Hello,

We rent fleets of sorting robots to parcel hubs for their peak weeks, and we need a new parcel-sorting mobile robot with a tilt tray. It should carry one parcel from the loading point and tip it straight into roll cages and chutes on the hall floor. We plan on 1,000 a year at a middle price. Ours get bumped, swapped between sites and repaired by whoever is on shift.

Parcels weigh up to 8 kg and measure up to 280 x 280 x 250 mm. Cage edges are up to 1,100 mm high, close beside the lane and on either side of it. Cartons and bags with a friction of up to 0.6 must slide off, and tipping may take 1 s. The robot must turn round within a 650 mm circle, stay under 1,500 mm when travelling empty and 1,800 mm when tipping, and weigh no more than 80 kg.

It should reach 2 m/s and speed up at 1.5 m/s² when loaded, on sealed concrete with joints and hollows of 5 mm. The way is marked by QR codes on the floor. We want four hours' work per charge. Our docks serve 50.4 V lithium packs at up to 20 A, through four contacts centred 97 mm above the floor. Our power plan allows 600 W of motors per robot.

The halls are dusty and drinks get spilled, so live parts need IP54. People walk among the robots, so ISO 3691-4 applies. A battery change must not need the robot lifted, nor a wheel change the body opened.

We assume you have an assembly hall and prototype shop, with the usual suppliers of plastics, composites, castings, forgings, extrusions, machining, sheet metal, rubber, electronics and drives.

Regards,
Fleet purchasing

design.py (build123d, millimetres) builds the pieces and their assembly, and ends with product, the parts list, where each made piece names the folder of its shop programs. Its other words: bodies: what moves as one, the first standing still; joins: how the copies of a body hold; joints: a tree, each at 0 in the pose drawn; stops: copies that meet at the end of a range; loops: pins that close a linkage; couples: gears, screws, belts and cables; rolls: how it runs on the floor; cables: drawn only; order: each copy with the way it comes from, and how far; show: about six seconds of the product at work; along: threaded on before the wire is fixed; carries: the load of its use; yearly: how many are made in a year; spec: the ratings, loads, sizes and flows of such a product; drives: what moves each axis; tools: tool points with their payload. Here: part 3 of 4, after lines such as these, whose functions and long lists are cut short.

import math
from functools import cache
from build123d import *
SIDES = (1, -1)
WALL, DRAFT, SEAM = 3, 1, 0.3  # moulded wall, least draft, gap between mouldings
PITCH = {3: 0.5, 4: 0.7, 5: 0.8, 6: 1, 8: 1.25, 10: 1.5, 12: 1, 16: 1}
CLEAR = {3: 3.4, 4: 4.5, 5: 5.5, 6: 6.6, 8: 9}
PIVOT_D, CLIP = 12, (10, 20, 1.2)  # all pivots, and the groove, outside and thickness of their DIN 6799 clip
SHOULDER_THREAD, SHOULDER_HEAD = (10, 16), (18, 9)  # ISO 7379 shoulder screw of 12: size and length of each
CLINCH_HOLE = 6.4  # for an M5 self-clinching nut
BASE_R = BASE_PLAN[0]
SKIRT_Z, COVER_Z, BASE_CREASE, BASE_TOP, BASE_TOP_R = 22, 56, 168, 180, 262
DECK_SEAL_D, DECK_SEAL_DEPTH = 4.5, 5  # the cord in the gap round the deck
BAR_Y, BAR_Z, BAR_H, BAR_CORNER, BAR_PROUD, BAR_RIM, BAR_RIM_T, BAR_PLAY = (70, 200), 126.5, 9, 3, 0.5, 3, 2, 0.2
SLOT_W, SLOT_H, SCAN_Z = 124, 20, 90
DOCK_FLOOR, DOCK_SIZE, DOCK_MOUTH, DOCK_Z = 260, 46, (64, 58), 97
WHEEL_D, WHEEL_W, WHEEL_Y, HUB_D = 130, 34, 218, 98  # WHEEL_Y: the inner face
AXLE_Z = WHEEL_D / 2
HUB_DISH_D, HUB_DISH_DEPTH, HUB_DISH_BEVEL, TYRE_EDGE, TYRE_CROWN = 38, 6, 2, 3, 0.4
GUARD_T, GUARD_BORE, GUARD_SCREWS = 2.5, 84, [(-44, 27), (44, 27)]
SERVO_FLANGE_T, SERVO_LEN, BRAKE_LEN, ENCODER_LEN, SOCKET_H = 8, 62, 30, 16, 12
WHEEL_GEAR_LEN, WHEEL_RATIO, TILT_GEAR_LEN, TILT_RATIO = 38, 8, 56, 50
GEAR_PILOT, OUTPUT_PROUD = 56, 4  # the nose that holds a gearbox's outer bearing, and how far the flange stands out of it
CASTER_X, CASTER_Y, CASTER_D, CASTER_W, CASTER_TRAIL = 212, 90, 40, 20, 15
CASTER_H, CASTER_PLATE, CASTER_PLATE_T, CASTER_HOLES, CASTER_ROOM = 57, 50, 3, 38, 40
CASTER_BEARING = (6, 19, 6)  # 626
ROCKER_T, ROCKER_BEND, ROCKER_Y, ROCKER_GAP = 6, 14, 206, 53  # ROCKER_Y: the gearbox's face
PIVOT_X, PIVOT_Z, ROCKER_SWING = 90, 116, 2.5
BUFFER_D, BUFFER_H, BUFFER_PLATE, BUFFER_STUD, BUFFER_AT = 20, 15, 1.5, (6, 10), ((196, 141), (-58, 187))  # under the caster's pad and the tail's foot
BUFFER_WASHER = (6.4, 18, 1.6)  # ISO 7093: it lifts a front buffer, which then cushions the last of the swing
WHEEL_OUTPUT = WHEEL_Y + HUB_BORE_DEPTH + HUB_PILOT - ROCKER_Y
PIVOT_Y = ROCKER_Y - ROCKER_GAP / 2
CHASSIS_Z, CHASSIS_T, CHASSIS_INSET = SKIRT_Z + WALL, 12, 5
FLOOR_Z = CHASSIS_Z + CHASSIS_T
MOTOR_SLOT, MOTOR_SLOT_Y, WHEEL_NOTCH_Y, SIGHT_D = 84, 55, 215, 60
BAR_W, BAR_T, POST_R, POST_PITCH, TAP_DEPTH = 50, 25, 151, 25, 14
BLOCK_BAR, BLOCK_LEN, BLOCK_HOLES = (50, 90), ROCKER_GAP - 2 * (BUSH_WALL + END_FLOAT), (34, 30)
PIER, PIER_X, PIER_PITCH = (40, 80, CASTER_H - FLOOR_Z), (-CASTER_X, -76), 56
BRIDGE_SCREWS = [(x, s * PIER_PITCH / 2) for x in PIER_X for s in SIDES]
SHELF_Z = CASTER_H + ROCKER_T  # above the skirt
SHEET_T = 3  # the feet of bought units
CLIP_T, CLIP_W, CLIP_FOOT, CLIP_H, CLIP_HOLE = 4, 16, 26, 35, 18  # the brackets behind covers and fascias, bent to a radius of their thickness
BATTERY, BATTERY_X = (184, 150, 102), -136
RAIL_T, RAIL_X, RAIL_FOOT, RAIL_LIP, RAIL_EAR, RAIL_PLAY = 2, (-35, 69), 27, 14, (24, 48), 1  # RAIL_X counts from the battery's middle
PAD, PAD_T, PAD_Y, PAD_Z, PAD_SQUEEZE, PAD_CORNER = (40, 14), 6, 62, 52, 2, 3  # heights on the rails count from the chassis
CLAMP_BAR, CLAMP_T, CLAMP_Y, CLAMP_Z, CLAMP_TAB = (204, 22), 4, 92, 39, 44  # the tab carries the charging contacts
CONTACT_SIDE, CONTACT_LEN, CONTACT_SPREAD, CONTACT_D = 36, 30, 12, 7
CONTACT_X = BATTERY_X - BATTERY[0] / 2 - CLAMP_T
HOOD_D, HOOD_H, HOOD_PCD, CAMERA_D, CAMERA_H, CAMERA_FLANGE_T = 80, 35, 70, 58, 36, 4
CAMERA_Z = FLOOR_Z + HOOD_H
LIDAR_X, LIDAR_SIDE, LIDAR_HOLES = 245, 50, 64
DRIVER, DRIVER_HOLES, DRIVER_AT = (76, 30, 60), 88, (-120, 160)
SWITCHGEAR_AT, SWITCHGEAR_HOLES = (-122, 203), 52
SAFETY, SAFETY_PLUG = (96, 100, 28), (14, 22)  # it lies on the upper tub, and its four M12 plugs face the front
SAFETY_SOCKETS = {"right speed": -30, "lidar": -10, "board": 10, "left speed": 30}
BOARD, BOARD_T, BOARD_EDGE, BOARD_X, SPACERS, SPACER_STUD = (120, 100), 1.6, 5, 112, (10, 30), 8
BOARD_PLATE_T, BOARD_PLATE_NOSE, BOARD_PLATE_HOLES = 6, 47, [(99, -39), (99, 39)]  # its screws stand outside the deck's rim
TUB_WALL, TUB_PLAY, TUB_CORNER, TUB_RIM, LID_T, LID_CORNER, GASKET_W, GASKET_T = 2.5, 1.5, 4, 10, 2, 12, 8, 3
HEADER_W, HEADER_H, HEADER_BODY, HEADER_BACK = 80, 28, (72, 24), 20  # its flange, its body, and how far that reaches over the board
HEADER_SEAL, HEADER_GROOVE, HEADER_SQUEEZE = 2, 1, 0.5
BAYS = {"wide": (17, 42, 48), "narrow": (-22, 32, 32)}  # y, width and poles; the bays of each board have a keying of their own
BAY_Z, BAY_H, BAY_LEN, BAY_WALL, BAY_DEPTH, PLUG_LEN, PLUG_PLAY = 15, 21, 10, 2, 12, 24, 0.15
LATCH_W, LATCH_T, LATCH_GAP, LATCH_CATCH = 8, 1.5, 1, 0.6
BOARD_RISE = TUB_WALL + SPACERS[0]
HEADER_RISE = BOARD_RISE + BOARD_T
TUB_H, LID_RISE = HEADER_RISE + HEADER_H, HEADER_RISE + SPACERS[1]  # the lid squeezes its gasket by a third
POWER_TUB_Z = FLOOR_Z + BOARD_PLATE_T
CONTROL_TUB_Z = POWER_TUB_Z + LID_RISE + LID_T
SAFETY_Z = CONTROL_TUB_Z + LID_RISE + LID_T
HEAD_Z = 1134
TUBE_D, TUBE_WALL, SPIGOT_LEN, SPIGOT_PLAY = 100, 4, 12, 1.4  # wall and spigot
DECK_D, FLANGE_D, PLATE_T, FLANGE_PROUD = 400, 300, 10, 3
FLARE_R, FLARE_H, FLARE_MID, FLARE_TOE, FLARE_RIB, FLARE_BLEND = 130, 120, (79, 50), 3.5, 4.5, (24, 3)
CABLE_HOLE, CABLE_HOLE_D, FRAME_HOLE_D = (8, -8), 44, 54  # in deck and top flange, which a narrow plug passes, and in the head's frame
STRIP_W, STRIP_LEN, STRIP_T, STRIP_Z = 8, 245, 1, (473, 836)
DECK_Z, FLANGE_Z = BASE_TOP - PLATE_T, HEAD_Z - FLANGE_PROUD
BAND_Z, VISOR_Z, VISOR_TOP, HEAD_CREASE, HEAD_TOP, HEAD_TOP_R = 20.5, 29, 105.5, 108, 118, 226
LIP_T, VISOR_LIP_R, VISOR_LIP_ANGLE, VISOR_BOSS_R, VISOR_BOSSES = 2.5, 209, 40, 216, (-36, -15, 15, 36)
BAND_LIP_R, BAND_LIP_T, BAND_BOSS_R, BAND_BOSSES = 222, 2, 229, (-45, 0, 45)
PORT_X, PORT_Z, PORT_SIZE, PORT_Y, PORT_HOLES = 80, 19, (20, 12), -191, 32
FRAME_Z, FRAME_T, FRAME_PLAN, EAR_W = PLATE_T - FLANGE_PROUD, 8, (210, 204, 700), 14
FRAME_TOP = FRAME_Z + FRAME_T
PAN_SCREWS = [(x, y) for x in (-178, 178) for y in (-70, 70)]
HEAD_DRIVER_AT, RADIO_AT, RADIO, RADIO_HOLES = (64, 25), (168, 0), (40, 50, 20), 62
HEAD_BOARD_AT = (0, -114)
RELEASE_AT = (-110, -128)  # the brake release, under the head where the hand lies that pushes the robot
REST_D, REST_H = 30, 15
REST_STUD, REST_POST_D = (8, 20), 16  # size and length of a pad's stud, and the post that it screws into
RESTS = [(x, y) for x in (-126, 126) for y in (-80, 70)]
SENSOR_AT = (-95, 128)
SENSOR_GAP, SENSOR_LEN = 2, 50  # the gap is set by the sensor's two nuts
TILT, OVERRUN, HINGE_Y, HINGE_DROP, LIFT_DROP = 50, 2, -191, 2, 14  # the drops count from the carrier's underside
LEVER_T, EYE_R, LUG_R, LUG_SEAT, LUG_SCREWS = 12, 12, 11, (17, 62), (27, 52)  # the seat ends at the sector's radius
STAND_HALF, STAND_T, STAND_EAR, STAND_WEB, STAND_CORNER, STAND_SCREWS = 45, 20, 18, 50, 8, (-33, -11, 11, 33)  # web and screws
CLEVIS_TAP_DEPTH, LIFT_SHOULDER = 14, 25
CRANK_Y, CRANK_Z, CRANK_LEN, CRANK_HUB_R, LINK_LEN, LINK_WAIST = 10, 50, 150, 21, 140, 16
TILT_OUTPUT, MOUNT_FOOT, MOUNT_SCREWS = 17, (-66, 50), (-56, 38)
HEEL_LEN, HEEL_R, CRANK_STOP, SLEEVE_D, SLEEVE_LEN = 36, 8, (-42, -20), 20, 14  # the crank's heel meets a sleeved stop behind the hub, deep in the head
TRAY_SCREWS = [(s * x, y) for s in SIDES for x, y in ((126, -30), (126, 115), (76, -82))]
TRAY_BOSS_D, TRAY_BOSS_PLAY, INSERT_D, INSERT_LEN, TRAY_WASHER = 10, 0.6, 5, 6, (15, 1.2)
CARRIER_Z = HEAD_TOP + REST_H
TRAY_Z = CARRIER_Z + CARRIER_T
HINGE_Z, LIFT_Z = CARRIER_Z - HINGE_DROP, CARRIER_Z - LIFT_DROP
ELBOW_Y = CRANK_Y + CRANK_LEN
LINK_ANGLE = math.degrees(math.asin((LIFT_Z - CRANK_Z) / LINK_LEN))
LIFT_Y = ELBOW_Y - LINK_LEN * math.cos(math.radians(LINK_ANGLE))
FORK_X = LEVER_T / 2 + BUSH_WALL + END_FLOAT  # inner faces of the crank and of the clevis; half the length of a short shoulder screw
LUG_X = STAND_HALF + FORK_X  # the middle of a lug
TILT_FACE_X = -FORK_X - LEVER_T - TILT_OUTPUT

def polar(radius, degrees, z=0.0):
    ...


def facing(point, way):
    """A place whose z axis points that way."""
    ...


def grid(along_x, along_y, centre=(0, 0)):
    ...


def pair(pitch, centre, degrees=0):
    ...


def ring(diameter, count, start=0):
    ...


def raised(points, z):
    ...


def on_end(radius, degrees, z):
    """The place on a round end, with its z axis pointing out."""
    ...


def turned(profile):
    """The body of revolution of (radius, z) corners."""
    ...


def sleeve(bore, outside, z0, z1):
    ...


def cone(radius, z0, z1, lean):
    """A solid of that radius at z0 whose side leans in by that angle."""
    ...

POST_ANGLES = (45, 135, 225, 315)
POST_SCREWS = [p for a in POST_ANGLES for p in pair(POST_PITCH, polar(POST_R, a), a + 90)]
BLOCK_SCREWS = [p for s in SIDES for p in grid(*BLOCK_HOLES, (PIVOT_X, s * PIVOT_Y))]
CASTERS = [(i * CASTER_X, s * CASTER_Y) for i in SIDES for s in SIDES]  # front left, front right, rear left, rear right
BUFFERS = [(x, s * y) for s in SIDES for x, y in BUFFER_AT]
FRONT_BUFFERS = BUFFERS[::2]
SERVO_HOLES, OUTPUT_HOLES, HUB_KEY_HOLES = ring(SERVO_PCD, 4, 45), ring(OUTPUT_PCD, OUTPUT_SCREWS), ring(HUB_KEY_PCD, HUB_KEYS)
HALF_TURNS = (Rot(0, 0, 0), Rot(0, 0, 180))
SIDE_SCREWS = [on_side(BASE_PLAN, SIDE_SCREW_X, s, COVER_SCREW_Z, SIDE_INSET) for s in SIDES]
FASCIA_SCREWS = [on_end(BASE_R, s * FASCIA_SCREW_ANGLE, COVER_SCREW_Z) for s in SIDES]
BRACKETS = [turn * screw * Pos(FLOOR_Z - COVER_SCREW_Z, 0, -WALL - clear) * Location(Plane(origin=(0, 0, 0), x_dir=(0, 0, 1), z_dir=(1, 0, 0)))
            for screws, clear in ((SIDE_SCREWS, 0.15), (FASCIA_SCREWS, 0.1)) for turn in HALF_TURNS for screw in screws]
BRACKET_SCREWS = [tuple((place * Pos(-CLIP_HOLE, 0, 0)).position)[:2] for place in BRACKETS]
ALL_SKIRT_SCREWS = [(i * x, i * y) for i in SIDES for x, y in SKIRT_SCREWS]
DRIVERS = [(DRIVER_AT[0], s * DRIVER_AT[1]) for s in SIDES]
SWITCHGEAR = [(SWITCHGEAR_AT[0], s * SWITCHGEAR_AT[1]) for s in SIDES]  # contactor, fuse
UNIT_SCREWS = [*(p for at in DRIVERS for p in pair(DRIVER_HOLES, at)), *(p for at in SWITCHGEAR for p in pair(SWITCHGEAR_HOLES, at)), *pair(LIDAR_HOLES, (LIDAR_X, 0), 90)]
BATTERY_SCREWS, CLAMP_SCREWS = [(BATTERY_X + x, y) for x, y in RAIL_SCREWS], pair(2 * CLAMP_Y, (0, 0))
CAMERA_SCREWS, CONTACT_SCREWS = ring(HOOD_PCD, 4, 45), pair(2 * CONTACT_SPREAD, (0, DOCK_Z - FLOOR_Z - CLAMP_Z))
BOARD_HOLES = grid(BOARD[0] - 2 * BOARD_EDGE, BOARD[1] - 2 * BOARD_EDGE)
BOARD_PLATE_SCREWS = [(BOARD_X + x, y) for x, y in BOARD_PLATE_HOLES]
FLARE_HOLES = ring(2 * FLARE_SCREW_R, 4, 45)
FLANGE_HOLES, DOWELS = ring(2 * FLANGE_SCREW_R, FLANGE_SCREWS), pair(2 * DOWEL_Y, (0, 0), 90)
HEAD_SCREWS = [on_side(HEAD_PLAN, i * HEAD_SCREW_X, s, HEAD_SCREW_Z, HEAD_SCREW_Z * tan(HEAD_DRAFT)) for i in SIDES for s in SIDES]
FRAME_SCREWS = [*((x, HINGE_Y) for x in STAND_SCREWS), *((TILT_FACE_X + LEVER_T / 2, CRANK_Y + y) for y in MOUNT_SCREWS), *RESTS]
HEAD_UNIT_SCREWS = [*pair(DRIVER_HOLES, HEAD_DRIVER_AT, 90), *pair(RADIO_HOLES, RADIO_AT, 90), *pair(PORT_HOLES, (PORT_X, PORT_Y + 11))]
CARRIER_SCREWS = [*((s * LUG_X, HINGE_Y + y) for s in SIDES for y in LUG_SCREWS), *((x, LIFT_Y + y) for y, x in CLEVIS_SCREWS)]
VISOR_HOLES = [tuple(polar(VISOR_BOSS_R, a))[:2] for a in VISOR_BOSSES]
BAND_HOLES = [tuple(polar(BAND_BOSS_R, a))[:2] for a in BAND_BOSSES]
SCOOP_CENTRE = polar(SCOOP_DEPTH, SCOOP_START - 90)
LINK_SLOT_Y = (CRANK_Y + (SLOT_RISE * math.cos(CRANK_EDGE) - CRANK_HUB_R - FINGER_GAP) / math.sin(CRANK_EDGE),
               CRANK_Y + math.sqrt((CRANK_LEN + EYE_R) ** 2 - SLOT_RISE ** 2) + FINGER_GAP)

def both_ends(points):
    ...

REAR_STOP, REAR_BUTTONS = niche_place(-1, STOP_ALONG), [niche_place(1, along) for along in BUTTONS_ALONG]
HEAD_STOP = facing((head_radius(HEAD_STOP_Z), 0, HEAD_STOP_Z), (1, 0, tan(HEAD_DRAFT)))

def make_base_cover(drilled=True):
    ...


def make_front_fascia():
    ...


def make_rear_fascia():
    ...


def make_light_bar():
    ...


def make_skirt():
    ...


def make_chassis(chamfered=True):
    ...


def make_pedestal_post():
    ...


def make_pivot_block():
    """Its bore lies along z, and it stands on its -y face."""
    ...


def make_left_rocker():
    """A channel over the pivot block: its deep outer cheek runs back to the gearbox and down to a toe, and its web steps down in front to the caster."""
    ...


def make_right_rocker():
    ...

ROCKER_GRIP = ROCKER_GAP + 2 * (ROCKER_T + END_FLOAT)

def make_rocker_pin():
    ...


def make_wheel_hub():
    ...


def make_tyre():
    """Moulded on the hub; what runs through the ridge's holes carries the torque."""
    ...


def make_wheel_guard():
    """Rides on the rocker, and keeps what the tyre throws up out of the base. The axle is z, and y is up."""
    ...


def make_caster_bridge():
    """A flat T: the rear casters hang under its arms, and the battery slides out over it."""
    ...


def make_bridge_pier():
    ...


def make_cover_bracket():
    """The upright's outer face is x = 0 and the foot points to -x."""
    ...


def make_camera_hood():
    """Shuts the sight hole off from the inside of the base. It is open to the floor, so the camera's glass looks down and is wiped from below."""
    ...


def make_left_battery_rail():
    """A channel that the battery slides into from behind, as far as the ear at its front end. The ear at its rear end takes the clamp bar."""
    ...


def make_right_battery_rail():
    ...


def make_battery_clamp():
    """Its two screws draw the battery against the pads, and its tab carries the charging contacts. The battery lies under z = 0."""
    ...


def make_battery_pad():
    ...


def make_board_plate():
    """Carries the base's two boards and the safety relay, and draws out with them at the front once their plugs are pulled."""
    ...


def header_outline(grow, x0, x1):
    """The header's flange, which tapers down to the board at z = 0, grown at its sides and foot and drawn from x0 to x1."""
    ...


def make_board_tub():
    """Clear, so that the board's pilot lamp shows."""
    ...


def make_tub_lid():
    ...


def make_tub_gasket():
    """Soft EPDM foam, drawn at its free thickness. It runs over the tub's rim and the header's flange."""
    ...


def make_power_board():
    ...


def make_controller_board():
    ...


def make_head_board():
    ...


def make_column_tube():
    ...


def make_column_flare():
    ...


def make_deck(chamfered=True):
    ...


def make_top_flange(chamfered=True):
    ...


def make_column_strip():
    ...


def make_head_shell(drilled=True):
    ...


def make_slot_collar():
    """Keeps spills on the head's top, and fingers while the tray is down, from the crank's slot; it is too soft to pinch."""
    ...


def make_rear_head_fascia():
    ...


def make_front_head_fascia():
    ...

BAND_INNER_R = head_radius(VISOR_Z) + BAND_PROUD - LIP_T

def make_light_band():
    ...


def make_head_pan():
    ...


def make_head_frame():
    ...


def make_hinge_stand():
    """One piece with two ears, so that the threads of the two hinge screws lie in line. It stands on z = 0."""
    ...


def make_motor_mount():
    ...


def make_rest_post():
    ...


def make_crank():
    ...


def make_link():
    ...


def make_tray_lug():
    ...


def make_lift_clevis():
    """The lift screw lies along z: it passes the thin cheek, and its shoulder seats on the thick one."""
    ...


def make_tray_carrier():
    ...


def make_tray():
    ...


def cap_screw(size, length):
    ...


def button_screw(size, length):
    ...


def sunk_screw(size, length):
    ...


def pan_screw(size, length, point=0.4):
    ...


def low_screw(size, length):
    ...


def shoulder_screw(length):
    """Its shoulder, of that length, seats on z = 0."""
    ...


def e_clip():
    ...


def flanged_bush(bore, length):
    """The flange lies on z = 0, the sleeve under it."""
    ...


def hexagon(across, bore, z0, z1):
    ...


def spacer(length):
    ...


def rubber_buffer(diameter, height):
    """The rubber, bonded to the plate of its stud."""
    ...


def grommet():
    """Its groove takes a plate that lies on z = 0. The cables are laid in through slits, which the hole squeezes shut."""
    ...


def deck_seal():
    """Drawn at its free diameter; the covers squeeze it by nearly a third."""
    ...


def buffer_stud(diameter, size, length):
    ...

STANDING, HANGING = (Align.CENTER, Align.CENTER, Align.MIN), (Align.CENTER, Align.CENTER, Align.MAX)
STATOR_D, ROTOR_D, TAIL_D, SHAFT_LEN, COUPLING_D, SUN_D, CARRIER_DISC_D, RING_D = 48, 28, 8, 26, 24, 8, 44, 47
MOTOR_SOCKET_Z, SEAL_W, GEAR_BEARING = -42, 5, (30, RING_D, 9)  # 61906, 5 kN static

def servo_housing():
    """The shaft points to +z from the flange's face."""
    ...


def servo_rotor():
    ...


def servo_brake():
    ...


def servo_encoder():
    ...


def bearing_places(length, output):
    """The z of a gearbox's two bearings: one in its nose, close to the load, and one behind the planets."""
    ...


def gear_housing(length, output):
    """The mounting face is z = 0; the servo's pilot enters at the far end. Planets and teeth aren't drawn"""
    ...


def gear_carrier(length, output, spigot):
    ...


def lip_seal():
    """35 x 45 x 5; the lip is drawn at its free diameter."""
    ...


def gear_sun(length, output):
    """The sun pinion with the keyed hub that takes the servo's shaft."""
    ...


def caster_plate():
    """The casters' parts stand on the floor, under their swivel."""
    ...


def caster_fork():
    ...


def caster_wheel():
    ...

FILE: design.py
# ---------------------------------------------------------------- bought: electrics, all
# a driver's bus plug also brings 24 V, the run signal and both safe-torque-off channels; its io plug has the brake output and repeats the encoder
DRIVER_SOCKETS = {"supply": -30, "motor": -15, "io": 0, "encoder": 15, "bus": 30}
BATTERY_SOCKETS, BATTERY_SOCKET_Z, BATTERY_PLUG = {"load": -56, "charge": 28, "bus": 56}, 87, (24, 22, 16)  # y of each, drawn with its angled plug on
PLUG_H, CONTACTOR_H, FUSE_H, CONTACT_SINK = 8, 56, 34, 11


def footed(pitch, width, degrees=0):
    """A mounting foot with two M4 holes."""
    with BuildPart() as part:
        with BuildSketch():
            RectangleRounded(pitch + 11, width, 3, rotation=degrees)
            with Locations(*pair(pitch, (0, 0), degrees)):
                Circle(CLEAR[4] / 2, mode=Mode.SUBTRACT)
        extrude(amount=SHEET_T)
    return part.part


def servo_driver():
    length, width, height = DRIVER
    with BuildPart() as part:
        add(footed(DRIVER_HOLES, width))
        Box(length, width, height, align=STANDING)
        with Locations((0, width / 2, SHEET_T)), GridLocations(7, 0, 10, 1):
            Box(4, 14, height, align=STANDING, mode=Mode.SUBTRACT)
        with Locations(*((x, -3, height) for x in DRIVER_SOCKETS.values())):
            Box(13, 16, PLUG_H, align=STANDING)
    return part.part


def contactor():
    with BuildPart() as part:
        add(footed(SWITCHGEAR_HOLES, 24))
        Cylinder(19, CONTACTOR_H - PLUG_H, align=STANDING)
        Box(32, 18, CONTACTOR_H, align=STANDING)
    return part.part


def fuse_holder():
    with BuildPart() as part:
        add(footed(SWITCHGEAR_HOLES, 24))
        Box(40, 28, FUSE_H, align=STANDING)
        chamfer(part.edges().group_by(Axis.Z)[-1], 2)
    return part.part


def battery():
    with BuildPart() as part:
        Box(*BATTERY, align=STANDING)
        fillet(part.edges().filter_by(Axis.Z), 6)
        with Locations(*((-(BATTERY[0] + BATTERY_PLUG[0]) / 2, y, BATTERY_SOCKET_Z) for y in BATTERY_SOCKETS.values())):
            Box(*BATTERY_PLUG)
    return part.part


def safety_relay():
    """Its four holes lie over the tubs' spacers."""
    with BuildPart() as part:
        Box(*SAFETY, align=STANDING)
        chamfer(part.edges().group_by(Axis.Z)[-1], 2)
        with BuildSketch():
            RectangleRounded(*BOARD, 3)
            with Locations(*BOARD_HOLES):
                Circle(CLEAR[3] / 2, mode=Mode.SUBTRACT)
        extrude(amount=SHEET_T)
        with Locations(*(facing((SAFETY[0] / 2, y, SAFETY[2] / 2), (1, 0, 0)) for y in SAFETY_SOCKETS.values())):
            Cylinder(SAFETY_PLUG[0] / 2, SAFETY_PLUG[1], align=STANDING)
    return part.part


def bay_prism(width, inset, x0, x1):
    """A bay's outline about y = 0, less that inset; one corner is cut off, so that a plug enters one way only."""
    with BuildPart() as part:
        with BuildSketch(Plane.YZ.offset(x0)) as outline:
            with Locations((0, BAY_Z)):
                Rectangle(width - 2 * inset, BAY_H - 2 * inset)
            chamfer(outline.vertices().sort_by_distance(Vector(width, 0))[0], 5 - 0.6 * inset)
        extrude(amount=x1 - x0)
    return part.part


def latch_prism(corners):
    """Part of a plug's latch, from its side view: x from the bay's root, z from the bay's top."""
    with BuildPart() as part:
        with BuildSketch(Plane.XZ):
            Polygon(*((TUB_RIM + x, BAY_Z + BAY_H / 2 + z) for x, z in corners), align=None)
        extrude(amount=LATCH_W / 2, both=True)
    return part.part


def board_header():
    """It stands on the board, whose edge is x = 0. The contacts aren't drawn"""
    mouth, catch = TUB_RIM + BAY_LEN, LATCH_GAP - 0.1
    with BuildPart() as part:
        add(header_outline(0, 0, TUB_RIM))
        add(header_seal(), mode=Mode.SUBTRACT)
        Box(HEADER_BACK, *HEADER_BODY, align=(Align.MAX, Align.CENTER, Align.MIN))
        for y, width, _ in BAYS.values():
            with Locations((0, y, 0)):
                add([bay_prism(width, 0, TUB_RIM, mouth), latch_prism([(4, 0), (7, 0), (5, catch), (4, catch)])])
                add(bay_prism(width, BAY_WALL, mouth - BAY_DEPTH, mouth), mode=Mode.SUBTRACT)
    return part.part


def header_seal():
    """It lies in a groove of the flange, and is drawn at its free thickness."""
    return header_outline(HEADER_SEAL, 1, TUB_RIM - 1) - header_outline(-HEADER_GROOVE, 0, TUB_RIM)


def harness_plug(bay):
    """Drawn with the cover that turns its leads aside. On the column's cable that cover is clipped on once the plug has passed deck, flange and frame."""
    width, mouth, hook, top = BAYS[bay][1], TUB_RIM + BAY_LEN, LATCH_GAP - 0.1 - LATCH_CATCH, LATCH_GAP + LATCH_T
    root = BAY_LEN + PLUG_LEN / 2
    with BuildPart() as part:
        add([bay_prism(width, BAY_WALL + PLUG_PLAY, mouth - BAY_DEPTH + 0.5, mouth), bay_prism(width, 0, mouth, mouth + PLUG_LEN)])
        add(latch_prism([(1, LATCH_GAP), (2.5, hook), (3.95, hook), (3.95, LATCH_GAP), (root, LATCH_GAP), (root, 0), (root + 5, 0), (root + 3, top), (1, top)]))
    return part.part


def lidar():
    head = SCAN_Z - FLOOR_Z - 14
    with BuildPart() as part:
        add(footed(LIDAR_HOLES, 24, 90))
        Box(LIDAR_SIDE, LIDAR_SIDE, head, align=STANDING)
        add(turned([(0, head), (24, head), (21, head + 26), (23, head + 26), (23, head + 31), (0, head + 31)]))
    return part.part

def camera():
    """Its flange lies on z = 0, and its ring light pilots it in the hood."""
    with BuildPart() as part:
        Cylinder(HOOD_D / 2, CAMERA_FLANGE_T, align=STANDING)
        Cylinder(CAMERA_D / 2, CAMERA_H, align=STANDING)
        add([sleeve(34, SIGHT_D - 0.6, -5, 0), turned([(0, -5), (9, -5), (9, 0), (0, 0)])])  # ring light, lens
        with Locations(*raised(CAMERA_SCREWS, CAMERA_FLANGE_T)):
            Hole(CLEAR[5] / 2, CAMERA_FLANGE_T)
    return part.part


def contact_block():
    """Its back is z = 0."""
    with BuildPart() as part:
        Box(CONTACT_SIDE, CONTACT_SIDE, CONTACT_LEN, align=STANDING)
        with Locations(*pair(2 * CONTACT_SPREAD, (0, 0))):
            Hole(4 / 2, 11)
        with Locations(*raised(ring(2 * CONTACT_SPREAD, 4), CONTACT_LEN)):
            Hole(CONTACT_D / 2, CONTACT_SINK)
    return part.part


def panel_button(head, length):
    """A button for a 16 mm hole; the panel's face is z = 0."""
    return turned([(0, -length), (7, -length), (7, -12), (8, -12), (8, 0), *head])


def radio():
    with BuildPart() as part:
        add(footed(RADIO_HOLES, 24, 90))
        Box(*RADIO, align=STANDING)
        with Locations((-10, -14, RADIO[2])):
            add(turned([(0, 0), (4.5, 0), (3, 45), (0, 45)]))  # aerial
    return part.part


def service_port():
    with BuildPart() as part:
        add(footed(PORT_HOLES, 12))
        with Locations((0, -9, 0)):
            Box(18, 34, 9, align=STANDING)
        with BuildSketch(Plane.XZ.offset(26)):
            with Locations((0, 4.5)):
                SlotOverall(8.4, 2.6)  # USB Type-C receptacle
        extrude(amount=-7, mode=Mode.SUBTRACT)
    return part.part


def led_strip(radius, degrees, z0, z1):
    with BuildPart() as part:
        with BuildSketch(Plane.XZ):
            Polygon((radius - 2, z0), (radius, z0), (radius, z1), (radius - 2, z1), align=None)
        revolve(axis=Axis.Z, revolution_arc=degrees)
    return part.part


# ---------------------------------------------------------------- assembly
UP, DOWN, AHEAD, BACK, LEFT, RIGHT = (0, 0, 1), (0, 0, -1), (1, 0, 0), (-1, 0, 0), (0, 1, 0), (0, -1, 0)
HEAD = Pos(0, 0, HEAD_Z)
GEAR_FACES = [Location(Plane(origin=(0, s * ROCKER_Y, AXLE_Z), x_dir=(-s, 0, 0), z_dir=(0, s, 0))) for s in SIDES]
SERVO_FACES = [face * Pos(0, 0, -WHEEL_GEAR_LEN) for face in GEAR_FACES]
WHEELS = [face * Pos(0, 0, WHEEL_Y - ROCKER_Y) for face in GEAR_FACES]
TILT_FACE = HEAD * Location(Plane(origin=(TILT_FACE_X, CRANK_Y, CRANK_Z), x_dir=UP, z_dir=AHEAD))
TILT_SERVO = TILT_FACE * Pos(0, 0, -TILT_GEAR_LEN)
CONTACT = Location(Plane(origin=(CONTACT_X, 0, DOCK_Z), x_dir=LEFT, z_dir=BACK))
BARS = [Pos(SCOOP_CENTRE.X, s * SCOOP_CENTRE.Y, BAR_Z) * Rot(90 - 90 * s, 0, 0) for s in SIDES]
REAR = HALF_TURNS[1]
STOPS, BUTTONS = [REAR * REAR_STOP, HEAD * HEAD_STOP], [REAR * place for place in REAR_BUTTONS]
HINGE, ELBOW, LIFT, STOP_AT = (HINGE_Y, HINGE_Z), (ELBOW_Y, CRANK_Z), (LIFT_Y, LIFT_Z), (CRANK_Y + CRANK_STOP[0], CRANK_Z + CRANK_STOP[1])
TUBS = [Pos(BOARD_X, 0, POWER_TUB_Z), Pos(BOARD_X, 0, CONTROL_TUB_Z), HEAD * Pos(*HEAD_BOARD_AT, FRAME_TOP)]
HEADERS = [place * Pos(BOARD[0] / 2, 0, HEADER_RISE) for place in TUBS]
PLUGS = {bay: [place * Pos(0, y, 0) for place in HEADERS] for bay, (y, _, _) in BAYS.items()}
RELEASE = HEAD * Pos(*RELEASE_AT) * Rot(180, 0, 0)
TILT_DRIVER = HEAD * Pos(*HEAD_DRIVER_AT, FRAME_TOP) * Rot(0, 0, -90)
CLAMP = Location(Plane(origin=(BATTERY_X - BATTERY[0] / 2, 0, FLOOR_Z + CLAMP_Z), x_dir=RIGHT, z_dir=BACK))
BAR_STRIP, BAND_STRIP = (17, 29), 104  # degrees: where a bar's lamp starts and the arc that it covers, and the arc of a band's lamp


def across(x, centre, way=1):
    """In the head, on an axis along x: z points along it that way, y is up."""
    return HEAD * Location(Plane(origin=(x, *centre), x_dir=(0, way, 0), z_dir=(way, 0, 0)))


def upright(points, z, frame=Pos()):
    return [frame * Pos(x, y, z) for x, y in points]


def inverted(points, z, frame=Pos()):
    return [place * Rot(180, 0, 0) for place in upright(points, z, frame)]


if __name__ == "__main__":
    cover, skirt, light_bar, bracket = make_base_cover(), make_skirt(), make_light_bar(), make_cover_bracket()
    post, block, rocker_pin, hub, tyre, pad = make_pedestal_post(), make_pivot_block(), make_rocker_pin(), make_wheel_hub(), make_tyre(), make_battery_pad()
    flare, strip, band, rest_post, lug = make_column_flare(), make_column_strip(), make_light_band(), make_rest_post(), make_tray_lug()
    pier, tub, lid, gasket, guard = make_bridge_pier(), make_board_tub(), make_tub_lid(), make_tub_gasket(), make_wheel_guard()
    header, notch_seal, wide_plug, narrow_plug, split_grommet = board_header(), header_seal(), harness_plug("wide"), harness_plug("narrow"), grommet()
    housing, stator, rotor, brake, encoder = servo_housing(), sleeve(ROTOR_D + 1, STATOR_D, -52, -12), servo_rotor(), servo_brake(), servo_encoder()
    gear, carrier, sun = gear_housing(WHEEL_GEAR_LEN, WHEEL_OUTPUT), gear_carrier(WHEEL_GEAR_LEN, WHEEL_OUTPUT, False), gear_sun(WHEEL_GEAR_LEN, WHEEL_OUTPUT)
    gear_bearing, gear_seal = sleeve(GEAR_BEARING[0] + 0.06, RING_D, 0, GEAR_BEARING[2]), lip_seal()
    plate, fork, roller, driver = caster_plate(), caster_fork(), caster_wheel(), servo_driver()
    caster_bearing = sleeve(CASTER_BEARING[0] + 0.06, CASTER_BEARING[1], -CASTER_BEARING[2], 0)
    pivot_bush, tilt_bush, clip, pivot_screw = flanged_bush(PIVOT_D, 12), flanged_bush(PIVOT_D, 6), e_clip(), shoulder_screw(2 * FORK_X)
    buffer, buffer_screw, rest, rest_screw = rubber_buffer(BUFFER_D, BUFFER_H), buffer_stud(BUFFER_D, *BUFFER_STUD), rubber_buffer(REST_D, REST_H), buffer_stud(REST_D, *REST_STUD)
    short_spacer, long_spacer, panel_nut, sensor_nut = spacer(SPACERS[0]), spacer(SPACERS[1]), hexagon(19, 16, -4, 0), hexagon(17, 12, 0, 4)
    stop = panel_button([(11, 0), (11, 3), (14, 3), (14.5, 4), (14.5, 11), (12.5, 13.5), (0, 14)], 26)
    button, contact = panel_button([(9, 0), (9, 1.5), (8, 2.2), (6, 2.2), (6, 1.6), (0, 1.6)], 24), cone(CONTACT_D / 2, -CONTACT_SINK, 2, 0)
    bar_lamp = led_strip(BASE_R - WALL - BAR_RIM_T, BAR_STRIP[1], -4, 4)
    band_lamp = led_strip(BAND_INNER_R - 0.1, BAND_STRIP, BAND_Z + BAND_LIP_T + LIP_T / 2, VISOR_Z - 0.25)
    clinch_nut = turned([(2.5, -0.9), (CLINCH_HOLE / 2, -0.9), (CLINCH_HOLE / 2, 0), (4.35, 0), (4.35, 2), (2.5, 2)])
    insert, washer = sleeve(4, INSERT_D, -INSERT_LEN, 0), sleeve(4.3, TRAY_WASHER[0], 0, TRAY_WASHER[1])
    buffer_washer = sleeve(*BUFFER_WASHER[:2], 0, BUFFER_WASHER[2])
    buffer_seats = [Pos(x, y, FLOOR_Z + (BUFFER_WASHER[2] if (x, y) in FRONT_BUFFERS else 0)) for x, y in BUFFERS]
    dowel = turned([(0, 0), (2, 0), (2.5, 0.5), (2.5, 15.5), (2, 16), (0, 16)])
    cap_4x10, cap_4x12, cap_4x20, cap_5x10, cap_5x16, cap_5x50 = (cap_screw(*size) for size in ((4, 10), (4, 12), (4, 20), (5, 10), (5, 16), (5, 50)))
    button_5x8, button_5x16, button_5x18, button_5x20 = (button_screw(5, length) for length in (8, 16, 18, 20))
    sunk_4x12, sunk_5x16, sunk_6x20, sunk_6x25, sunk_6x35, sunk_8x25 = (sunk_screw(*size) for size in ((4, 12), (5, 16), (6, 20), (6, 25), (6, 35), (8, 25)))
    pan_3x6, pan_3x10, pan_4x6, pan_4x8, pan_4x10 = (pan_screw(*size) for size in ((3, 6), (3, 10), (4, 6), (4, 8), (4, 10)))
    low_4x12, tapping = low_screw(4, 12), pan_screw(3.5, 12, point=2.8)

    assembly = Compound(children=[
        Pos(0, 0, CHASSIS_Z) * make_chassis(),  # Chassis-1
        *[Location(polar(POST_R, a, FLOOR_Z), (0, 0, a + 90)) * post for a in POST_ANGLES],  # Pedestal post
        *[Pos(PIVOT_X, s * PIVOT_Y, PIVOT_Z) * Rot(90, 0, 0) * block for s in SIDES],  # Pivot block
        *[place * sunk_6x25 for place in inverted(POST_SCREWS + BLOCK_SCREWS, CHASSIS_Z)],  # Chassis screw
        *[facing((PIVOT_X, s * PIVOT_Y + k * BLOCK_LEN / 2, PIVOT_Z), (0, k, 0)) * pivot_bush for s in SIDES for k in SIDES],  # Pivot bush
        *[place * buffer_washer for place in upright(FRONT_BUFFERS, FLOOR_Z)],  # Buffer washer
        *[place * buffer for place in buffer_seats],  # Rocker buffer
        *[place * buffer_screw for place in buffer_seats],  # Rocker buffer stud
        make_left_rocker(),  # Left rocker-1
        make_right_rocker(),  # Right rocker-1
        *[Pos(PIVOT_X, s * PIVOT_Y, PIVOT_Z) * Rot(90, 0, 0) * rocker_pin for s in SIDES],  # Rocker pin
        *[Location(Plane(origin=(PIVOT_X, s * PIVOT_Y + k * ROCKER_GRIP / 2, PIVOT_Z), x_dir=DOWN, z_dir=(0, k, 0))) * clip for s in SIDES for k in SIDES],  # Rocker clip
        *[face * gear for face in GEAR_FACES],  # Wheel gear housing
        *[face * Pos(0, 0, z) * gear_bearing for face in GEAR_FACES for z in bearing_places(WHEEL_GEAR_LEN, WHEEL_OUTPUT)],  # Wheel bearing
        *[face * Pos(0, 0, WHEEL_OUTPUT - OUTPUT_PROUD - SEAL_W) * gear_seal for face in GEAR_FACES],  # Wheel seal
        *[face * carrier for face in GEAR_FACES],  # Wheel planet carrier
        *[face * sun for face in GEAR_FACES],  # Wheel sun gear
        *[face * housing for face in SERVO_FACES],  # Wheel servo housing
        *[face * stator for face in SERVO_FACES],  # Wheel stator
        *[face * rotor for face in SERVO_FACES],  # Wheel rotor
        *[face * Pos(0, 0, -SERVO_LEN) * brake for face in SERVO_FACES],  # Wheel brake
        *[face * Pos(0, 0, -SERVO_LEN - BRAKE_LEN) * encoder for face in SERVO_FACES],  # Wheel encoder
        *[place * cap_5x16 for face in (*SERVO_FACES, TILT_SERVO) for place in inverted(SERVO_HOLES, -SERVO_FLANGE_T, face)],  # Servo screw
        *[place * button_5x16 for face in GEAR_FACES for place in upright(SERVO_HOLES, ROCKER_T, face)],  # Wheel gear screw
        *[face * Pos(0, 0, ROCKER_T) * guard for face in GEAR_FACES],  # Wheel guard
        *[place * low_4x12 for face in GEAR_FACES for place in upright(GUARD_SCREWS, ROCKER_T + GUARD_T, face)],  # Guard screw
        *[place * hub for place in WHEELS],  # Wheel hub
        *[place * tyre for place in WHEELS],  # Tyre
        *[place * cap_4x20 for wheel in WHEELS for place in upright(OUTPUT_HOLES, WHEEL_W - HUB_DISH_DEPTH, wheel)],  # Hub screw
        *[place * plate for place in upright(CASTERS, 0)],  # Caster plate
        *[place * fork for place in upright(CASTERS, 0)],  # Caster fork
        *[Pos(x - CASTER_TRAIL, y, CASTER_D / 2) * Rot(90, 0, 0) * roller for x, y in CASTERS],  # Caster wheel
        *[facing((x - CASTER_TRAIL, y + s * CASTER_W / 2, CASTER_D / 2), (0, s, 0)) * caster_bearing for x, y in CASTERS for s in SIDES],  # Caster bearing
        *[place * button_5x8 for at in CASTERS for place in inverted(grid(CASTER_HOLES, CASTER_HOLES, at), CASTER_H - CASTER_PLATE_T)],  # Caster screw
        *[Pos(x, 0, FLOOR_Z) * pier for x in PIER_X],  # Bridge pier
        Pos(0, 0, CASTER_H) * make_caster_bridge(),  # Caster bridge-1
        *[place * sunk_6x35 for place in upright(BRIDGE_SCREWS, SHELF_Z)],  # Bridge screw
        CONTACT * contact_block(),  # Contact block-1
        *[place * contact for place in upright(ring(2 * CONTACT_SPREAD, 4), CONTACT_LEN, CONTACT)],  # Charging contact
        *[place * sunk_4x12 for place in inverted(CONTACT_SCREWS, 0, CLAMP)],  # Contact screw
        Pos(0, 0, FLOOR_Z) * make_camera_hood(),  # Camera hood-1
        Pos(0, 0, CAMERA_Z) * camera(),  # Code camera-1
        *[place * cap_5x50 for place in upright(CAMERA_SCREWS, CAMERA_Z + CAMERA_FLANGE_T)],  # Camera screw
        Pos(BATTERY_X, 0, SHELF_Z) * battery(),  # Battery-1
        *[Pos(BATTERY_X + BATTERY[0] / 2 - PAD_SQUEEZE, s * PAD_Y, FLOOR_Z + PAD_Z) * Rot(0, 90, 0) * pad for s in SIDES],  # Battery pad
        Pos(BATTERY_X, 0, FLOOR_Z) * make_left_battery_rail(),  # Left battery rail-1
        Pos(BATTERY_X, 0, FLOOR_Z) * make_right_battery_rail(),  # Right battery rail-1
        *[place * cap_4x12 for place in upright(BATTERY_SCREWS, FLOOR_Z + RAIL_T)],  # Battery screw
        *[place * clinch_nut for place in inverted(CLAMP_SCREWS, -RAIL_T, CLAMP)],  # Clinch nut
        CLAMP * make_battery_clamp(),  # Battery clamp-1
        *[place * cap_5x10 for place in upright(CLAMP_SCREWS, CLAMP_T, CLAMP)],  # Clamp screw
        *[place * driver for place in (*upright(DRIVERS, FLOOR_Z), TILT_DRIVER)],  # Servo driver
        Pos(*SWITCHGEAR[0], FLOOR_Z) * contactor(),  # Contactor-1
        Pos(*SWITCHGEAR[1], FLOOR_Z) * fuse_holder(),  # Main fuse-1
        Pos(LIDAR_X, 0, FLOOR_Z) * lidar(),  # Lidar-1
        Pos(BOARD_X, 0, SAFETY_Z) * safety_relay(),  # Safety relay-1
        *[place * pan_3x10 for place in upright(BOARD_HOLES, SAFETY_Z + SHEET_T, Pos(BOARD_X, 0, 0))],  # Relay screw
        *[place * cap_4x12 for place in upright(UNIT_SCREWS, FLOOR_Z + SHEET_T)],  # Unit screw
        Pos(BOARD_X, 0, FLOOR_Z) * make_board_plate(),  # Board plate-1
        *[place * button_5x16 for place in upright(BOARD_PLATE_SCREWS, FLOOR_Z + BOARD_PLATE_T)],  # Board plate screw
        *[place * tub for place in TUBS],  # Board tub
        *[place * short_spacer for frame in TUBS for place in upright(BOARD_HOLES, TUB_WALL, frame)],  # Short spacer
        TUBS[0] * Pos(0, 0, BOARD_RISE) * make_power_board(),  # Power board-1
        TUBS[1] * Pos(0, 0, BOARD_RISE) * make_controller_board(),  # Controller board-1
        TUBS[2] * Pos(0, 0, BOARD_RISE) * make_head_board(),  # Head board-1
        *[place * header for place in HEADERS],  # Board header
        *[place * notch_seal for place in HEADERS],  # Header seal
        *[place * wide_plug for place in PLUGS["wide"]],  # Wide plug
        *[place * narrow_plug for place in PLUGS["narrow"]],  # Narrow plug
        *[place * long_spacer for frame in TUBS for place in upright(BOARD_HOLES, HEADER_RISE, frame)],  # Long spacer
        *[place * Pos(0, 0, LID_RISE - GASKET_T) * gasket for place in TUBS],  # Tub gasket
        *[place * Pos(0, 0, LID_RISE) * lid for place in TUBS],  # Tub lid
        *[place * pan_3x6 for place in upright(BOARD_HOLES, LID_RISE + LID_T, TUBS[2])],  # Lid screw
        *[place * bracket for place in BRACKETS],  # Cover bracket
        *[place * cap_4x12 for place in upright(BRACKET_SCREWS, FLOOR_Z + CLIP_T)],  # Bracket screw
        *[turn * skirt for turn in HALF_TURNS],  # Skirt
        *[place * low_4x12 for place in inverted(ALL_SKIRT_SCREWS, SKIRT_Z)],  # Skirt screw
        *[turn * cover for turn in HALF_TURNS],  # Base cover
        make_front_fascia(),  # Front fascia-1
        REAR * make_rear_fascia(),  # Rear fascia-1
        *[turn * place * pan_4x8 for places in (SIDE_SCREWS, FASCIA_SCREWS) for turn in HALF_TURNS for place in places],  # Cover screw
        *[place * light_bar for place in BARS],  # Light bar
        *[place * Rot(0, 0, BAR_STRIP[0]) * bar_lamp for place in BARS],  # Bar lamp
        *[place * stop for place in STOPS],  # Stop button
        *[place * Pos(0, 0, -WALL - sag) * panel_nut for place, sag in zip(STOPS, (0, 0.22))],  # Stop button nut
        BUTTONS[0] * button,  # Reset button-1
        BUTTONS[1] * button,  # Power button-1
        RELEASE * button,  # Release button-1
        *[place * Pos(0, 0, -WALL) * panel_nut for place in (*BUTTONS, RELEASE)],  # Button nut
        Pos(0, 0, DECK_Z) * make_deck(),  # Deck-1
        Pos(0, 0, BASE_TOP - DECK_SEAL_DEPTH) * deck_seal(),  # Deck seal-1
        Pos(0, 0, BASE_TOP + FLARE_H) * make_column_tube(),  # Column tube-1
        Pos(0, 0, FLANGE_Z) * make_top_flange(),  # Top flange-1
        *[place * flare for place in (Pos(0, 0, BASE_TOP), Pos(0, 0, FLANGE_Z) * Rot(180, 0, 0))],  # Column flare
        *[place * sunk_8x25 for place in inverted(FLARE_HOLES, DECK_Z) + upright(FLARE_HOLES, FLANGE_Z + PLATE_T)],  # Flare screw
        *[on_end(TUBE_D / 2, a, z) * strip for a in (0, 180) for z in STRIP_Z],  # Column strip
        *[place * sunk_6x25 for place in upright(POST_SCREWS, BASE_TOP)],  # Deck screw
        *[place * dowel for place in upright(DOWELS, FLANGE_Z)],  # Dowel
        *[place * button_5x18 for place in inverted(FLANGE_HOLES, FLANGE_Z)],  # Flange screw
        HEAD * Pos(0, 0, FRAME_Z) * make_head_frame(),  # Head frame-1
        Pos(*CABLE_HOLE, DECK_Z) * split_grommet,  # Deck grommet-1
        Pos(*CABLE_HOLE, FLANGE_Z) * split_grommet,  # Head grommet-1
        HEAD * make_head_pan(),  # Head pan-1
        *[place * low_4x12 for place in inverted(PAN_SCREWS, 0, HEAD)],  # Pan screw
        *[HEAD * turn * band for turn in HALF_TURNS],  # Light band
        *[HEAD * turn * Rot(0, 0, -BAND_STRIP / 2) * band_lamp for turn in HALF_TURNS],  # Band lamp
        *[place * tapping for place in upright(both_ends(BAND_HOLES), BAND_Z + BAND_LIP_T, HEAD)],  # Band screw
        HEAD * Pos(0, HINGE_Y, FRAME_TOP) * make_hinge_stand(),  # Hinge stand-1
        across(TILT_FACE_X, (CRANK_Y, CRANK_Z)) * make_motor_mount(),  # Motor mount-1
        *[place * rest_post for place in upright(RESTS, FRAME_TOP, HEAD)],  # Rest post
        *[place * sunk_6x20 for place in inverted(FRAME_SCREWS, FRAME_Z, HEAD)],  # Frame screw
        TILT_FACE * gear_housing(TILT_GEAR_LEN, TILT_OUTPUT),  # Tilt gear housing-1
        *[TILT_FACE * Pos(0, 0, z) * gear_bearing for z in bearing_places(TILT_GEAR_LEN, TILT_OUTPUT)],  # Tilt bearing
        TILT_FACE * Pos(0, 0, TILT_OUTPUT - OUTPUT_PROUD - SEAL_W) * gear_seal,  # Tilt seal-1
        TILT_FACE * gear_carrier(TILT_GEAR_LEN, TILT_OUTPUT, True),  # Tilt planet carrier-1
        TILT_FACE * gear_sun(TILT_GEAR_LEN, TILT_OUTPUT),  # Tilt sun gear-1
        TILT_SERVO * housing,  # Tilt servo housing-1
        TILT_SERVO * stator,  # Tilt stator-1
        TILT_SERVO * rotor,  # Tilt rotor-1
        TILT_SERVO * Pos(0, 0, -SERVO_LEN) * brake,  # Tilt brake-1
        TILT_SERVO * Pos(0, 0, -SERVO_LEN - BRAKE_LEN) * encoder,  # Tilt encoder-1
        *[place * button_5x20 for place in upright(SERVO_HOLES, LEVER_T, TILT_FACE)],  # Tilt gear screw
        across(-FORK_X - LEVER_T, (CRANK_Y, CRANK_Z)) * make_crank(),  # Crank-1
        *[place * cap_4x20 for place in upright(OUTPUT_HOLES, TILT_OUTPUT + LEVER_T, TILT_FACE)],  # Crank screw
        across(-LEVER_T / 2, LIFT) * Rot(0, 0, -LINK_ANGLE) * make_link(),  # Link-1
        *[across(s * LUG_X - LEVER_T / 2, HINGE) * lug for s in SIDES],  # Tray lug
        *[across(x + s * LEVER_T / 2, eye, s) * tilt_bush for x, eye in ((0, ELBOW), (0, LIFT), (LUG_X, HINGE), (-LUG_X, HINGE)) for s in SIDES],  # Tilt bush
        across(0, LIFT) * make_lift_clevis(),  # Lift clevis-1
        across(-FORK_X, LIFT) * shoulder_screw(LIFT_SHOULDER),  # Lift screw-1
        across(-FORK_X, ELBOW) * pivot_screw,  # Elbow screw-1
        *[across(s * STAND_HALF, HINGE, s) * pivot_screw for s in SIDES],  # Hinge screw
        across(TILT_FACE_X + LEVER_T, STOP_AT) * pivot_screw,  # Crank stop screw-1
        across(TILT_FACE_X + LEVER_T + FORK_X, STOP_AT) * sleeve(PIVOT_D, SLEEVE_D, -SLEEVE_LEN / 2, SLEEVE_LEN / 2),  # Crank stop sleeve-1
        HEAD * Pos(*RADIO_AT, FRAME_TOP) * radio(),  # Radio-1
        HEAD * Pos(PORT_X, PORT_Y + 11, FRAME_TOP) * service_port(),  # Service port-1
        *[place * cap_4x10 for place in upright(HEAD_UNIT_SCREWS, FRAME_TOP + SHEET_T, HEAD)],  # Head unit screw
        HEAD * make_head_shell(),  # Head shell-1
        HEAD * Pos(0, sum(LINK_SLOT_Y) / 2, HEAD_TOP) * make_slot_collar(),  # Slot collar-1
        HEAD * make_front_head_fascia(),  # Front head fascia-1
        HEAD * REAR * make_rear_head_fascia(),  # Rear head fascia-1
        *[place * tapping for place in inverted(both_ends(VISOR_HOLES), VISOR_TOP - SEAM - LIP_T, HEAD)],  # Fascia screw
        *[HEAD * place * pan_4x10 for place in HEAD_SCREWS],  # Shell screw
        HEAD * Pos(*SENSOR_AT, CARRIER_Z - SENSOR_GAP) * cone(12 / 2, -SENSOR_LEN, 0, 0),  # Level sensor-1
        *[HEAD * Pos(*SENSOR_AT, z) * sensor_nut for z in (HEAD_TOP, HEAD_TOP - WALL - 4)],  # Sensor nut
        *[place * rest for place in upright(RESTS, HEAD_TOP, HEAD)],  # Rest pad

        *[place * rest_screw for place in upright(RESTS, HEAD_TOP, HEAD)],  # Rest pad stud
        HEAD * Pos(0, 0, CARRIER_Z) * make_tray_carrier(),  # Tray carrier-1
        *[place * sunk_5x16 for place in upright(CARRIER_SCREWS, TRAY_Z, HEAD)],  # Carrier screw
        HEAD * Pos(0, 0, TRAY_Z) * make_tray(),  # Tray-1
        *[place * insert for place in inverted(TRAY_SCREWS, CARRIER_Z, HEAD)],  # Tray insert
        *[place * washer for place in inverted(TRAY_SCREWS, CARRIER_Z, HEAD)],  # Tray washer
        *[place * pan_4x6 for place in inverted(TRAY_SCREWS, CARRIER_Z - TRAY_WASHER[1], HEAD)],  # Tray screw
    ])


# ---------------------------------------------------------------- product
def copies(name, first, last=None):
    """copies("Pin", 4) are Pin-1 to Pin-4, copies("Pin", 3, 4) are Pin-3 and Pin-4."""
    return [f"{name}-{n}" for n in (range(first, last + 1) if last else range(1, first + 1))]


def share(name, count, k):
    """The k-th set of that many copies, from 0."""
    return copies(name, k * count + 1, (k + 1) * count)


def put(names, way=UP, travel=150):
    return {"put": [names] if isinstance(names, str) else names, "from": [round(v, 4) for v in way], "travel": travel}


def group(name, first, *steps):
    return {"group": name, "steps": [{"put": [first] if isinstance(first, str) else first}, *steps]}


def out_of(place):
    return tuple(Plane(place).z_dir)


def made(material, finish):
    return {"material": material, "finish": finish}


def bought(name, finish, material, grams, threads=()):
    return {"bought": name, "finish": finish, "material": material, "grams": grams, **({"threads": list(threads)} if threads else {})}


def thread(size, start, end, male=False):
    return {"male": male, "d": size, "pitch": PITCH[size], "from": list(start), "to": list(end)}


def standard(name, finish="zinc steel"):
    return {"bought": name, "finish": finish}


WHITE, BLACK, LIGHT, PAINT, DARK, BRIGHT, ZINC = "#f0efeb plastic", "#17191c plastic", "#35c8ff plastic", "#f0efeb paint", "black paint", "aluminium", "zinc steel"
ANODISED = "black anodised"
STEEL, STRONG_STEEL, ALUMINIUM, PIN_STEEL = "mild steel S235", "structural steel S355", "aluminium 6061-T6", "steel C45"
MADE = {
    "Chassis": made(STEEL, DARK), "Pedestal post": made(STEEL, ZINC), "Pivot block": made(ALUMINIUM, BRIGHT),
    "Left rocker": made(STRONG_STEEL, ZINC), "Right rocker": made(STRONG_STEEL, ZINC), "Rocker pin": made(PIN_STEEL, "blackened steel"),
    "Wheel hub": made(ALUMINIUM, BRIGHT), "Tyre": made("TPU", "black rubber"), "Caster bridge": made(STRONG_STEEL, ZINC), "Bridge pier": made(ALUMINIUM, BRIGHT),
    "Wheel guard": made("PC-ABS", BLACK), "Cover bracket": made(STEEL, ZINC), "Camera hood": made(ALUMINIUM, ANODISED),
    "Left battery rail": made("steel DC01", ZINC), "Right battery rail": made("steel DC01", ZINC), "Battery clamp": made(STRONG_STEEL, ZINC),
    "Battery pad": made("foam", "black foam"), "Board plate": made(ALUMINIUM, BRIGHT),
    "Board tub": made("PC V0", "clear"), "Tub lid": made("aluminium 5052-H32", BRIGHT), "Tub gasket": made("foam", "black foam"),
    "Power board": made("FR4", "green"), "Controller board": made("FR4", "green"), "Head board": made("FR4", "green"),
    "Skirt": made("PC-ABS", "#a9adb3 plastic"), "Base cover": made("PC-ABS V0", WHITE), "Front fascia": made("PC-ABS V0", BLACK),
    "Rear fascia": made("PC-ABS V0", BLACK), "Light bar": made("acrylic", LIGHT),
    "Deck": made(STEEL, PAINT), "Column tube": made(ALUMINIUM, PAINT), "Top flange": made(ALUMINIUM, PAINT),
    "Column flare": made("aluminium A356", PAINT), "Column strip": made("ABS", BLACK), "Slot collar": made("foam", "black foam"),
    "Head frame": made(ALUMINIUM, BRIGHT), "Head pan": made("PC-ABS V0", WHITE), "Head shell": made("PC-ABS V0", WHITE),
    "Front head fascia": made("PC-ABS V0", BLACK), "Rear head fascia": made("PC-ABS V0", BLACK), "Light band": made("PC", LIGHT),
    "Hinge stand": made(ALUMINIUM, ANODISED), "Motor mount": made(ALUMINIUM, BRIGHT), "Rest post": made(ALUMINIUM, BRIGHT),
    "Crank": made(STEEL, ZINC), "Link": made(STEEL, ZINC), "Tray lug": made(ALUMINIUM, ANODISED), "Lift clevis": made(ALUMINIUM, ANODISED),
    "Tray carrier": made(ALUMINIUM, DARK), "Tray": made("ABS", "#d9d8d3 plastic"),
}

SERVO = "brushless servo motor 48 V 200 W 3000 rpm, 60 mm flange, IP65, with multi-turn absolute encoder and spring-applied brake 0.64 N m, 24 V 7 W"
WHEEL_GEAR, TILT_GEAR = (f"planetary gearbox size 60, {ratio}:1, flange output" for ratio in (WHEEL_RATIO, TILT_RATIO))
CASTER, DOCK = "swivel plate caster 40 x 20 for driverless trucks, polyurethane wheel on two sealed ball bearings, 60 kg, 10 km/h", "charging contact block, 4 sprung poles, 60 V 20 A, IP54 behind the contacts' faces"
HEADER = "sealed right-angle board header, two keyed bays of 48 and 32 poles, 100 V 2.5 A, IP67, with its flange seal"
BUFFER, REST = "rubber buffer 20 x 15 with M6 stud", "rubber buffer 30 x 15 with M8 stud"
STOP, SENSOR = "emergency stop button 16 mm, 2 NC, 24 V 1 A, twist release, IP65", "inductive sensor M12, 4 mm on all metals, 24 V PNP, IP67"


def drive_unit(name, gearbox, length, output):
    faces = [thread(5, (x, y, z), (x, y, z + way * 12)) for x, y in SERVO_HOLES for z, way in ((0, -1), (-length, 1))]
    flange = [thread(4, (x, y, output), (x, y, output - 10)) for x, y in OUTPUT_HOLES]
    return {
        f"{name} servo housing": bought(SERVO, DARK, "aluminium", 300), f"{name} stator": bought(SERVO, "copper", "copper", 380),
        f"{name} rotor": bought(SERVO, "steel", "steel", 220), f"{name} brake": bought(SERVO, "dark grey paint", "steel", 420), f"{name} encoder": bought(SERVO, BLACK, "PBT-GF30", 70),
        f"{name} gear housing": bought(gearbox, "steel", "steel", 11 * length, faces), f"{name} bearing": bought(gearbox, "steel", "steel", 45),
        f"{name} seal": bought(gearbox, "black rubber", "rubber NBR", 6), f"{name} planet carrier": bought(gearbox, "steel", "steel", 460, flange),
        f"{name} sun gear": bought(gearbox, "steel", "steel", 60),
    }


BOUGHT = {
    **drive_unit("Wheel", WHEEL_GEAR, WHEEL_GEAR_LEN, WHEEL_OUTPUT),
    **drive_unit("Tilt", TILT_GEAR, TILT_GEAR_LEN, TILT_OUTPUT),
    "Caster plate": bought(CASTER, "blackened steel", "steel", 130), "Caster fork": bought(CASTER, "blackened steel", "steel", 95),
    "Caster wheel": bought(CASTER, BLACK, "PA6", 24), "Caster bearing": bought(CASTER, "steel", "steel", 8),
    "Pivot bush": bought("flanged plain bush 12 x 14 x 12, PTFE-lined", "bronze", "bronze", 5),
    "Tilt bush": bought("flanged plain bush 12 x 14 x 6, dry-running polymer", "dark grey plastic", "PA6-GF30", 1),
    **{name: bought(f"shoulder screw ISO 7379 {PIVOT_D} x {length:g}, hardened and ground", "blackened steel", "steel", 25 + 0.9 * length, [thread(SHOULDER_THREAD[0], (0, 0, 0), (0, 0, -SHOULDER_THREAD[1]), True)])
       for name, length in (("Hinge screw", 2 * FORK_X), ("Elbow screw", 2 * FORK_X), ("Crank stop screw", 2 * FORK_X), ("Lift screw", LIFT_SHOULDER))},
    "Crank stop sleeve": bought("polyurethane buffer sleeve 12 x 20 x 14, 90 Shore A", "black rubber", "TPU", 3),
    "Rocker buffer": bought(BUFFER, "black rubber", "rubber NR", 6), "Rocker buffer stud": bought(BUFFER, ZINC, "steel", 6, [thread(BUFFER_STUD[0], (0, 0, 0), (0, 0, -BUFFER_STUD[1]), True)]),
    "Buffer washer": bought("large washer ISO 7093 6.4 x 18 x 1.6", ZINC, "steel", 2.8),
    "Rest pad": bought(REST, "black rubber", "rubber NR", 14), "Rest pad stud": bought(REST, "blackened steel", "steel", 15, [thread(REST_STUD[0], (0, 0, 0), (0, 0, -REST_STUD[1]), True)]),
    **{name: bought(f"split grommet for a {CABLE_HOLE_D} hole in {PLATE_T} plate, gripping two cables", "black rubber", "rubber EPDM", 28) for name in ("Deck grommet", "Head grommet")},
    "Board header": bought(HEADER, BLACK, "PBT-GF30", 55), "Header seal": bought(HEADER, "black rubber", "silicone", 2),
    **{f"{bay.capitalize()} plug": bought(f"sealed harness plug, {poles} poles, keyed, with latch and wire cover, IP67", "dark grey plastic", "PA6-GF30", 0.6 * poles) for bay, (_, _, poles) in BAYS.items()},
    "Deck seal": bought("sponge rubber cord ring 4.5 mm, for a disc of 400", "black foam", "foam", 10),
    "Battery": bought("lithium battery 14S3P 50.4 V 12 Ah, cased IP65, with protection, thermistor, switched charge port and CAN", "#3a3f47 paint", "steel", 5200),
    "Main fuse": bought("sealed fuse block 80 V with a minus bar, a 20 A time-lag fuse and a 3 A fuse, IP65", BLACK, "PA6-GF30", 70),
    "Contactor": bought("sealed DC contactor 80 V 60 A with mirror contact, minus stud and terminal cover, coil 24 V 3 W, IP54", "#c9c5b6 plastic", "PBT-GF30", 200),
    "Safety relay": bought("configurable safety relay for driverless trucks, 24 V 4 W, PL e, IP65: inputs for stop buttons, lidar field, monitored reset and feedback, "
                           "speed monitor for two encoders, five safe outputs with delay (SS1, SS2), four field-select outputs", "#e6c41e plastic", "PBT-GF30", 380),
    "Servo driver": bought("servo driver 24 to 70 V, 8 A rated, 20 A peak, CANopen, IP65, with 24 V logic supply, quick-stop input, two-channel safe torque off, "
                           "encoder repeat and brake output", "dark grey paint", "aluminium", 300),
    "Lidar": bought("2D lidar 24 V 3.6 W, 10 m, with two protective-field outputs and four field-select inputs, IP65", BLACK, "PC", 130),
    "Code camera": bought("QR code camera with ring light and lens hood 24 V 4 W, IP65", "dark grey paint", "aluminium", 190),
    "Contact block": bought(DOCK, BLACK, "PA6-GF30", 60, [thread(4, (x, y, 0), (x, y, 11)) for x, y in pair(2 * CONTACT_SPREAD, (0, 0))]),
    "Charging contact": bought(DOCK, "brass", "brass", 4),
    "Radio": bought("Wi-Fi serial client 802.11 a/b/g/n, 24 V 2 W, with aerial, IP65", "dark grey paint", "aluminium", 80),
    "Service port": bought("sealed USB-C service socket with serial converter and lead, IP54 with nothing plugged in", BLACK, "PBT-GF30", 15),
    "Stop button": bought(STOP, "#d0141e plastic", "PA6", 18, [thread(16, (0, 0, 0), (0, 0, -12), True)]),
    "Stop button nut": bought("panel nut M16 x 1", BLACK, "PA6-GF30", 1, [thread(16, (0, 0, 0), (0, 0, -4))]),
    "Power button": bought("push button 16 mm, 60 V 2 A, latching, blue ring, IP65", "#4a78ff plastic", "stainless steel 304", 14, [thread(16, (0, 0, 0), (0, 0, -12), True)]),
    **{name: bought("push button 16 mm, 24 V 2 A, momentary, IP65", "stainless steel", "stainless steel 304", 14, [thread(16, (0, 0, 0), (0, 0, -12), True)]) for name in ("Reset button", "Release button")},
    "Button nut": bought("panel nut M16 x 1, brass", "nickel", "brass", 3, [thread(16, (0, 0, 0), (0, 0, -4))]),
    "Level sensor": bought(SENSOR, "nickel", "brass", 25, [thread(12, (0, 0, 0), (0, 0, -40), True)]),
    "Sensor nut": bought("thin nut M12 x 1", "nickel", "brass", 4, [thread(12, (0, 0, 0), (0, 0, 4))]),
    "Bar lamp": bought("potted LED strip 8 mm, blue, 24 V 1 W, IP65", "#bfeaff plastic", "TPU", 4),
    "Band lamp": bought("potted LED strip 5 mm, blue, 24 V 3 W, IP65", "#bfeaff plastic", "TPU", 7),
    **{name: bought(f"hexagon spacer M3 x {length}, male-female", "brass", "brass", 0.22 * length, [thread(3, (0, 0, 0), (0, 0, -SPACER_STUD), True), thread(3, (0, 0, length), (0, 0, length - 7))])
       for name, length in zip(("Short spacer", "Long spacer"), SPACERS)},
    **{name: bought("ultra-low head socket screw M4 x 12", ZINC, "steel", 1.8, [thread(4, (0, 0, 0), (0, 0, -12), True)]) for name in ("Skirt screw", "Pan screw", "Guard screw")},
    "Tray washer": bought("large washer 4.3 x 15 x 1.2", ZINC, "steel", 1.5), "Tray insert": standard("INSERT M4x6", "brass"), "Tray screw": standard("ISO7045 M4x6"),
    "Rocker clip": standard("DIN6799 10"), "Dowel": standard("ISO2338 5x16", "steel"), "Clinch nut": standard("CLINCH M5"),
    **{name: standard("ISO4762 M4x12") for name in ("Battery screw", "Unit screw", "Bracket screw")},
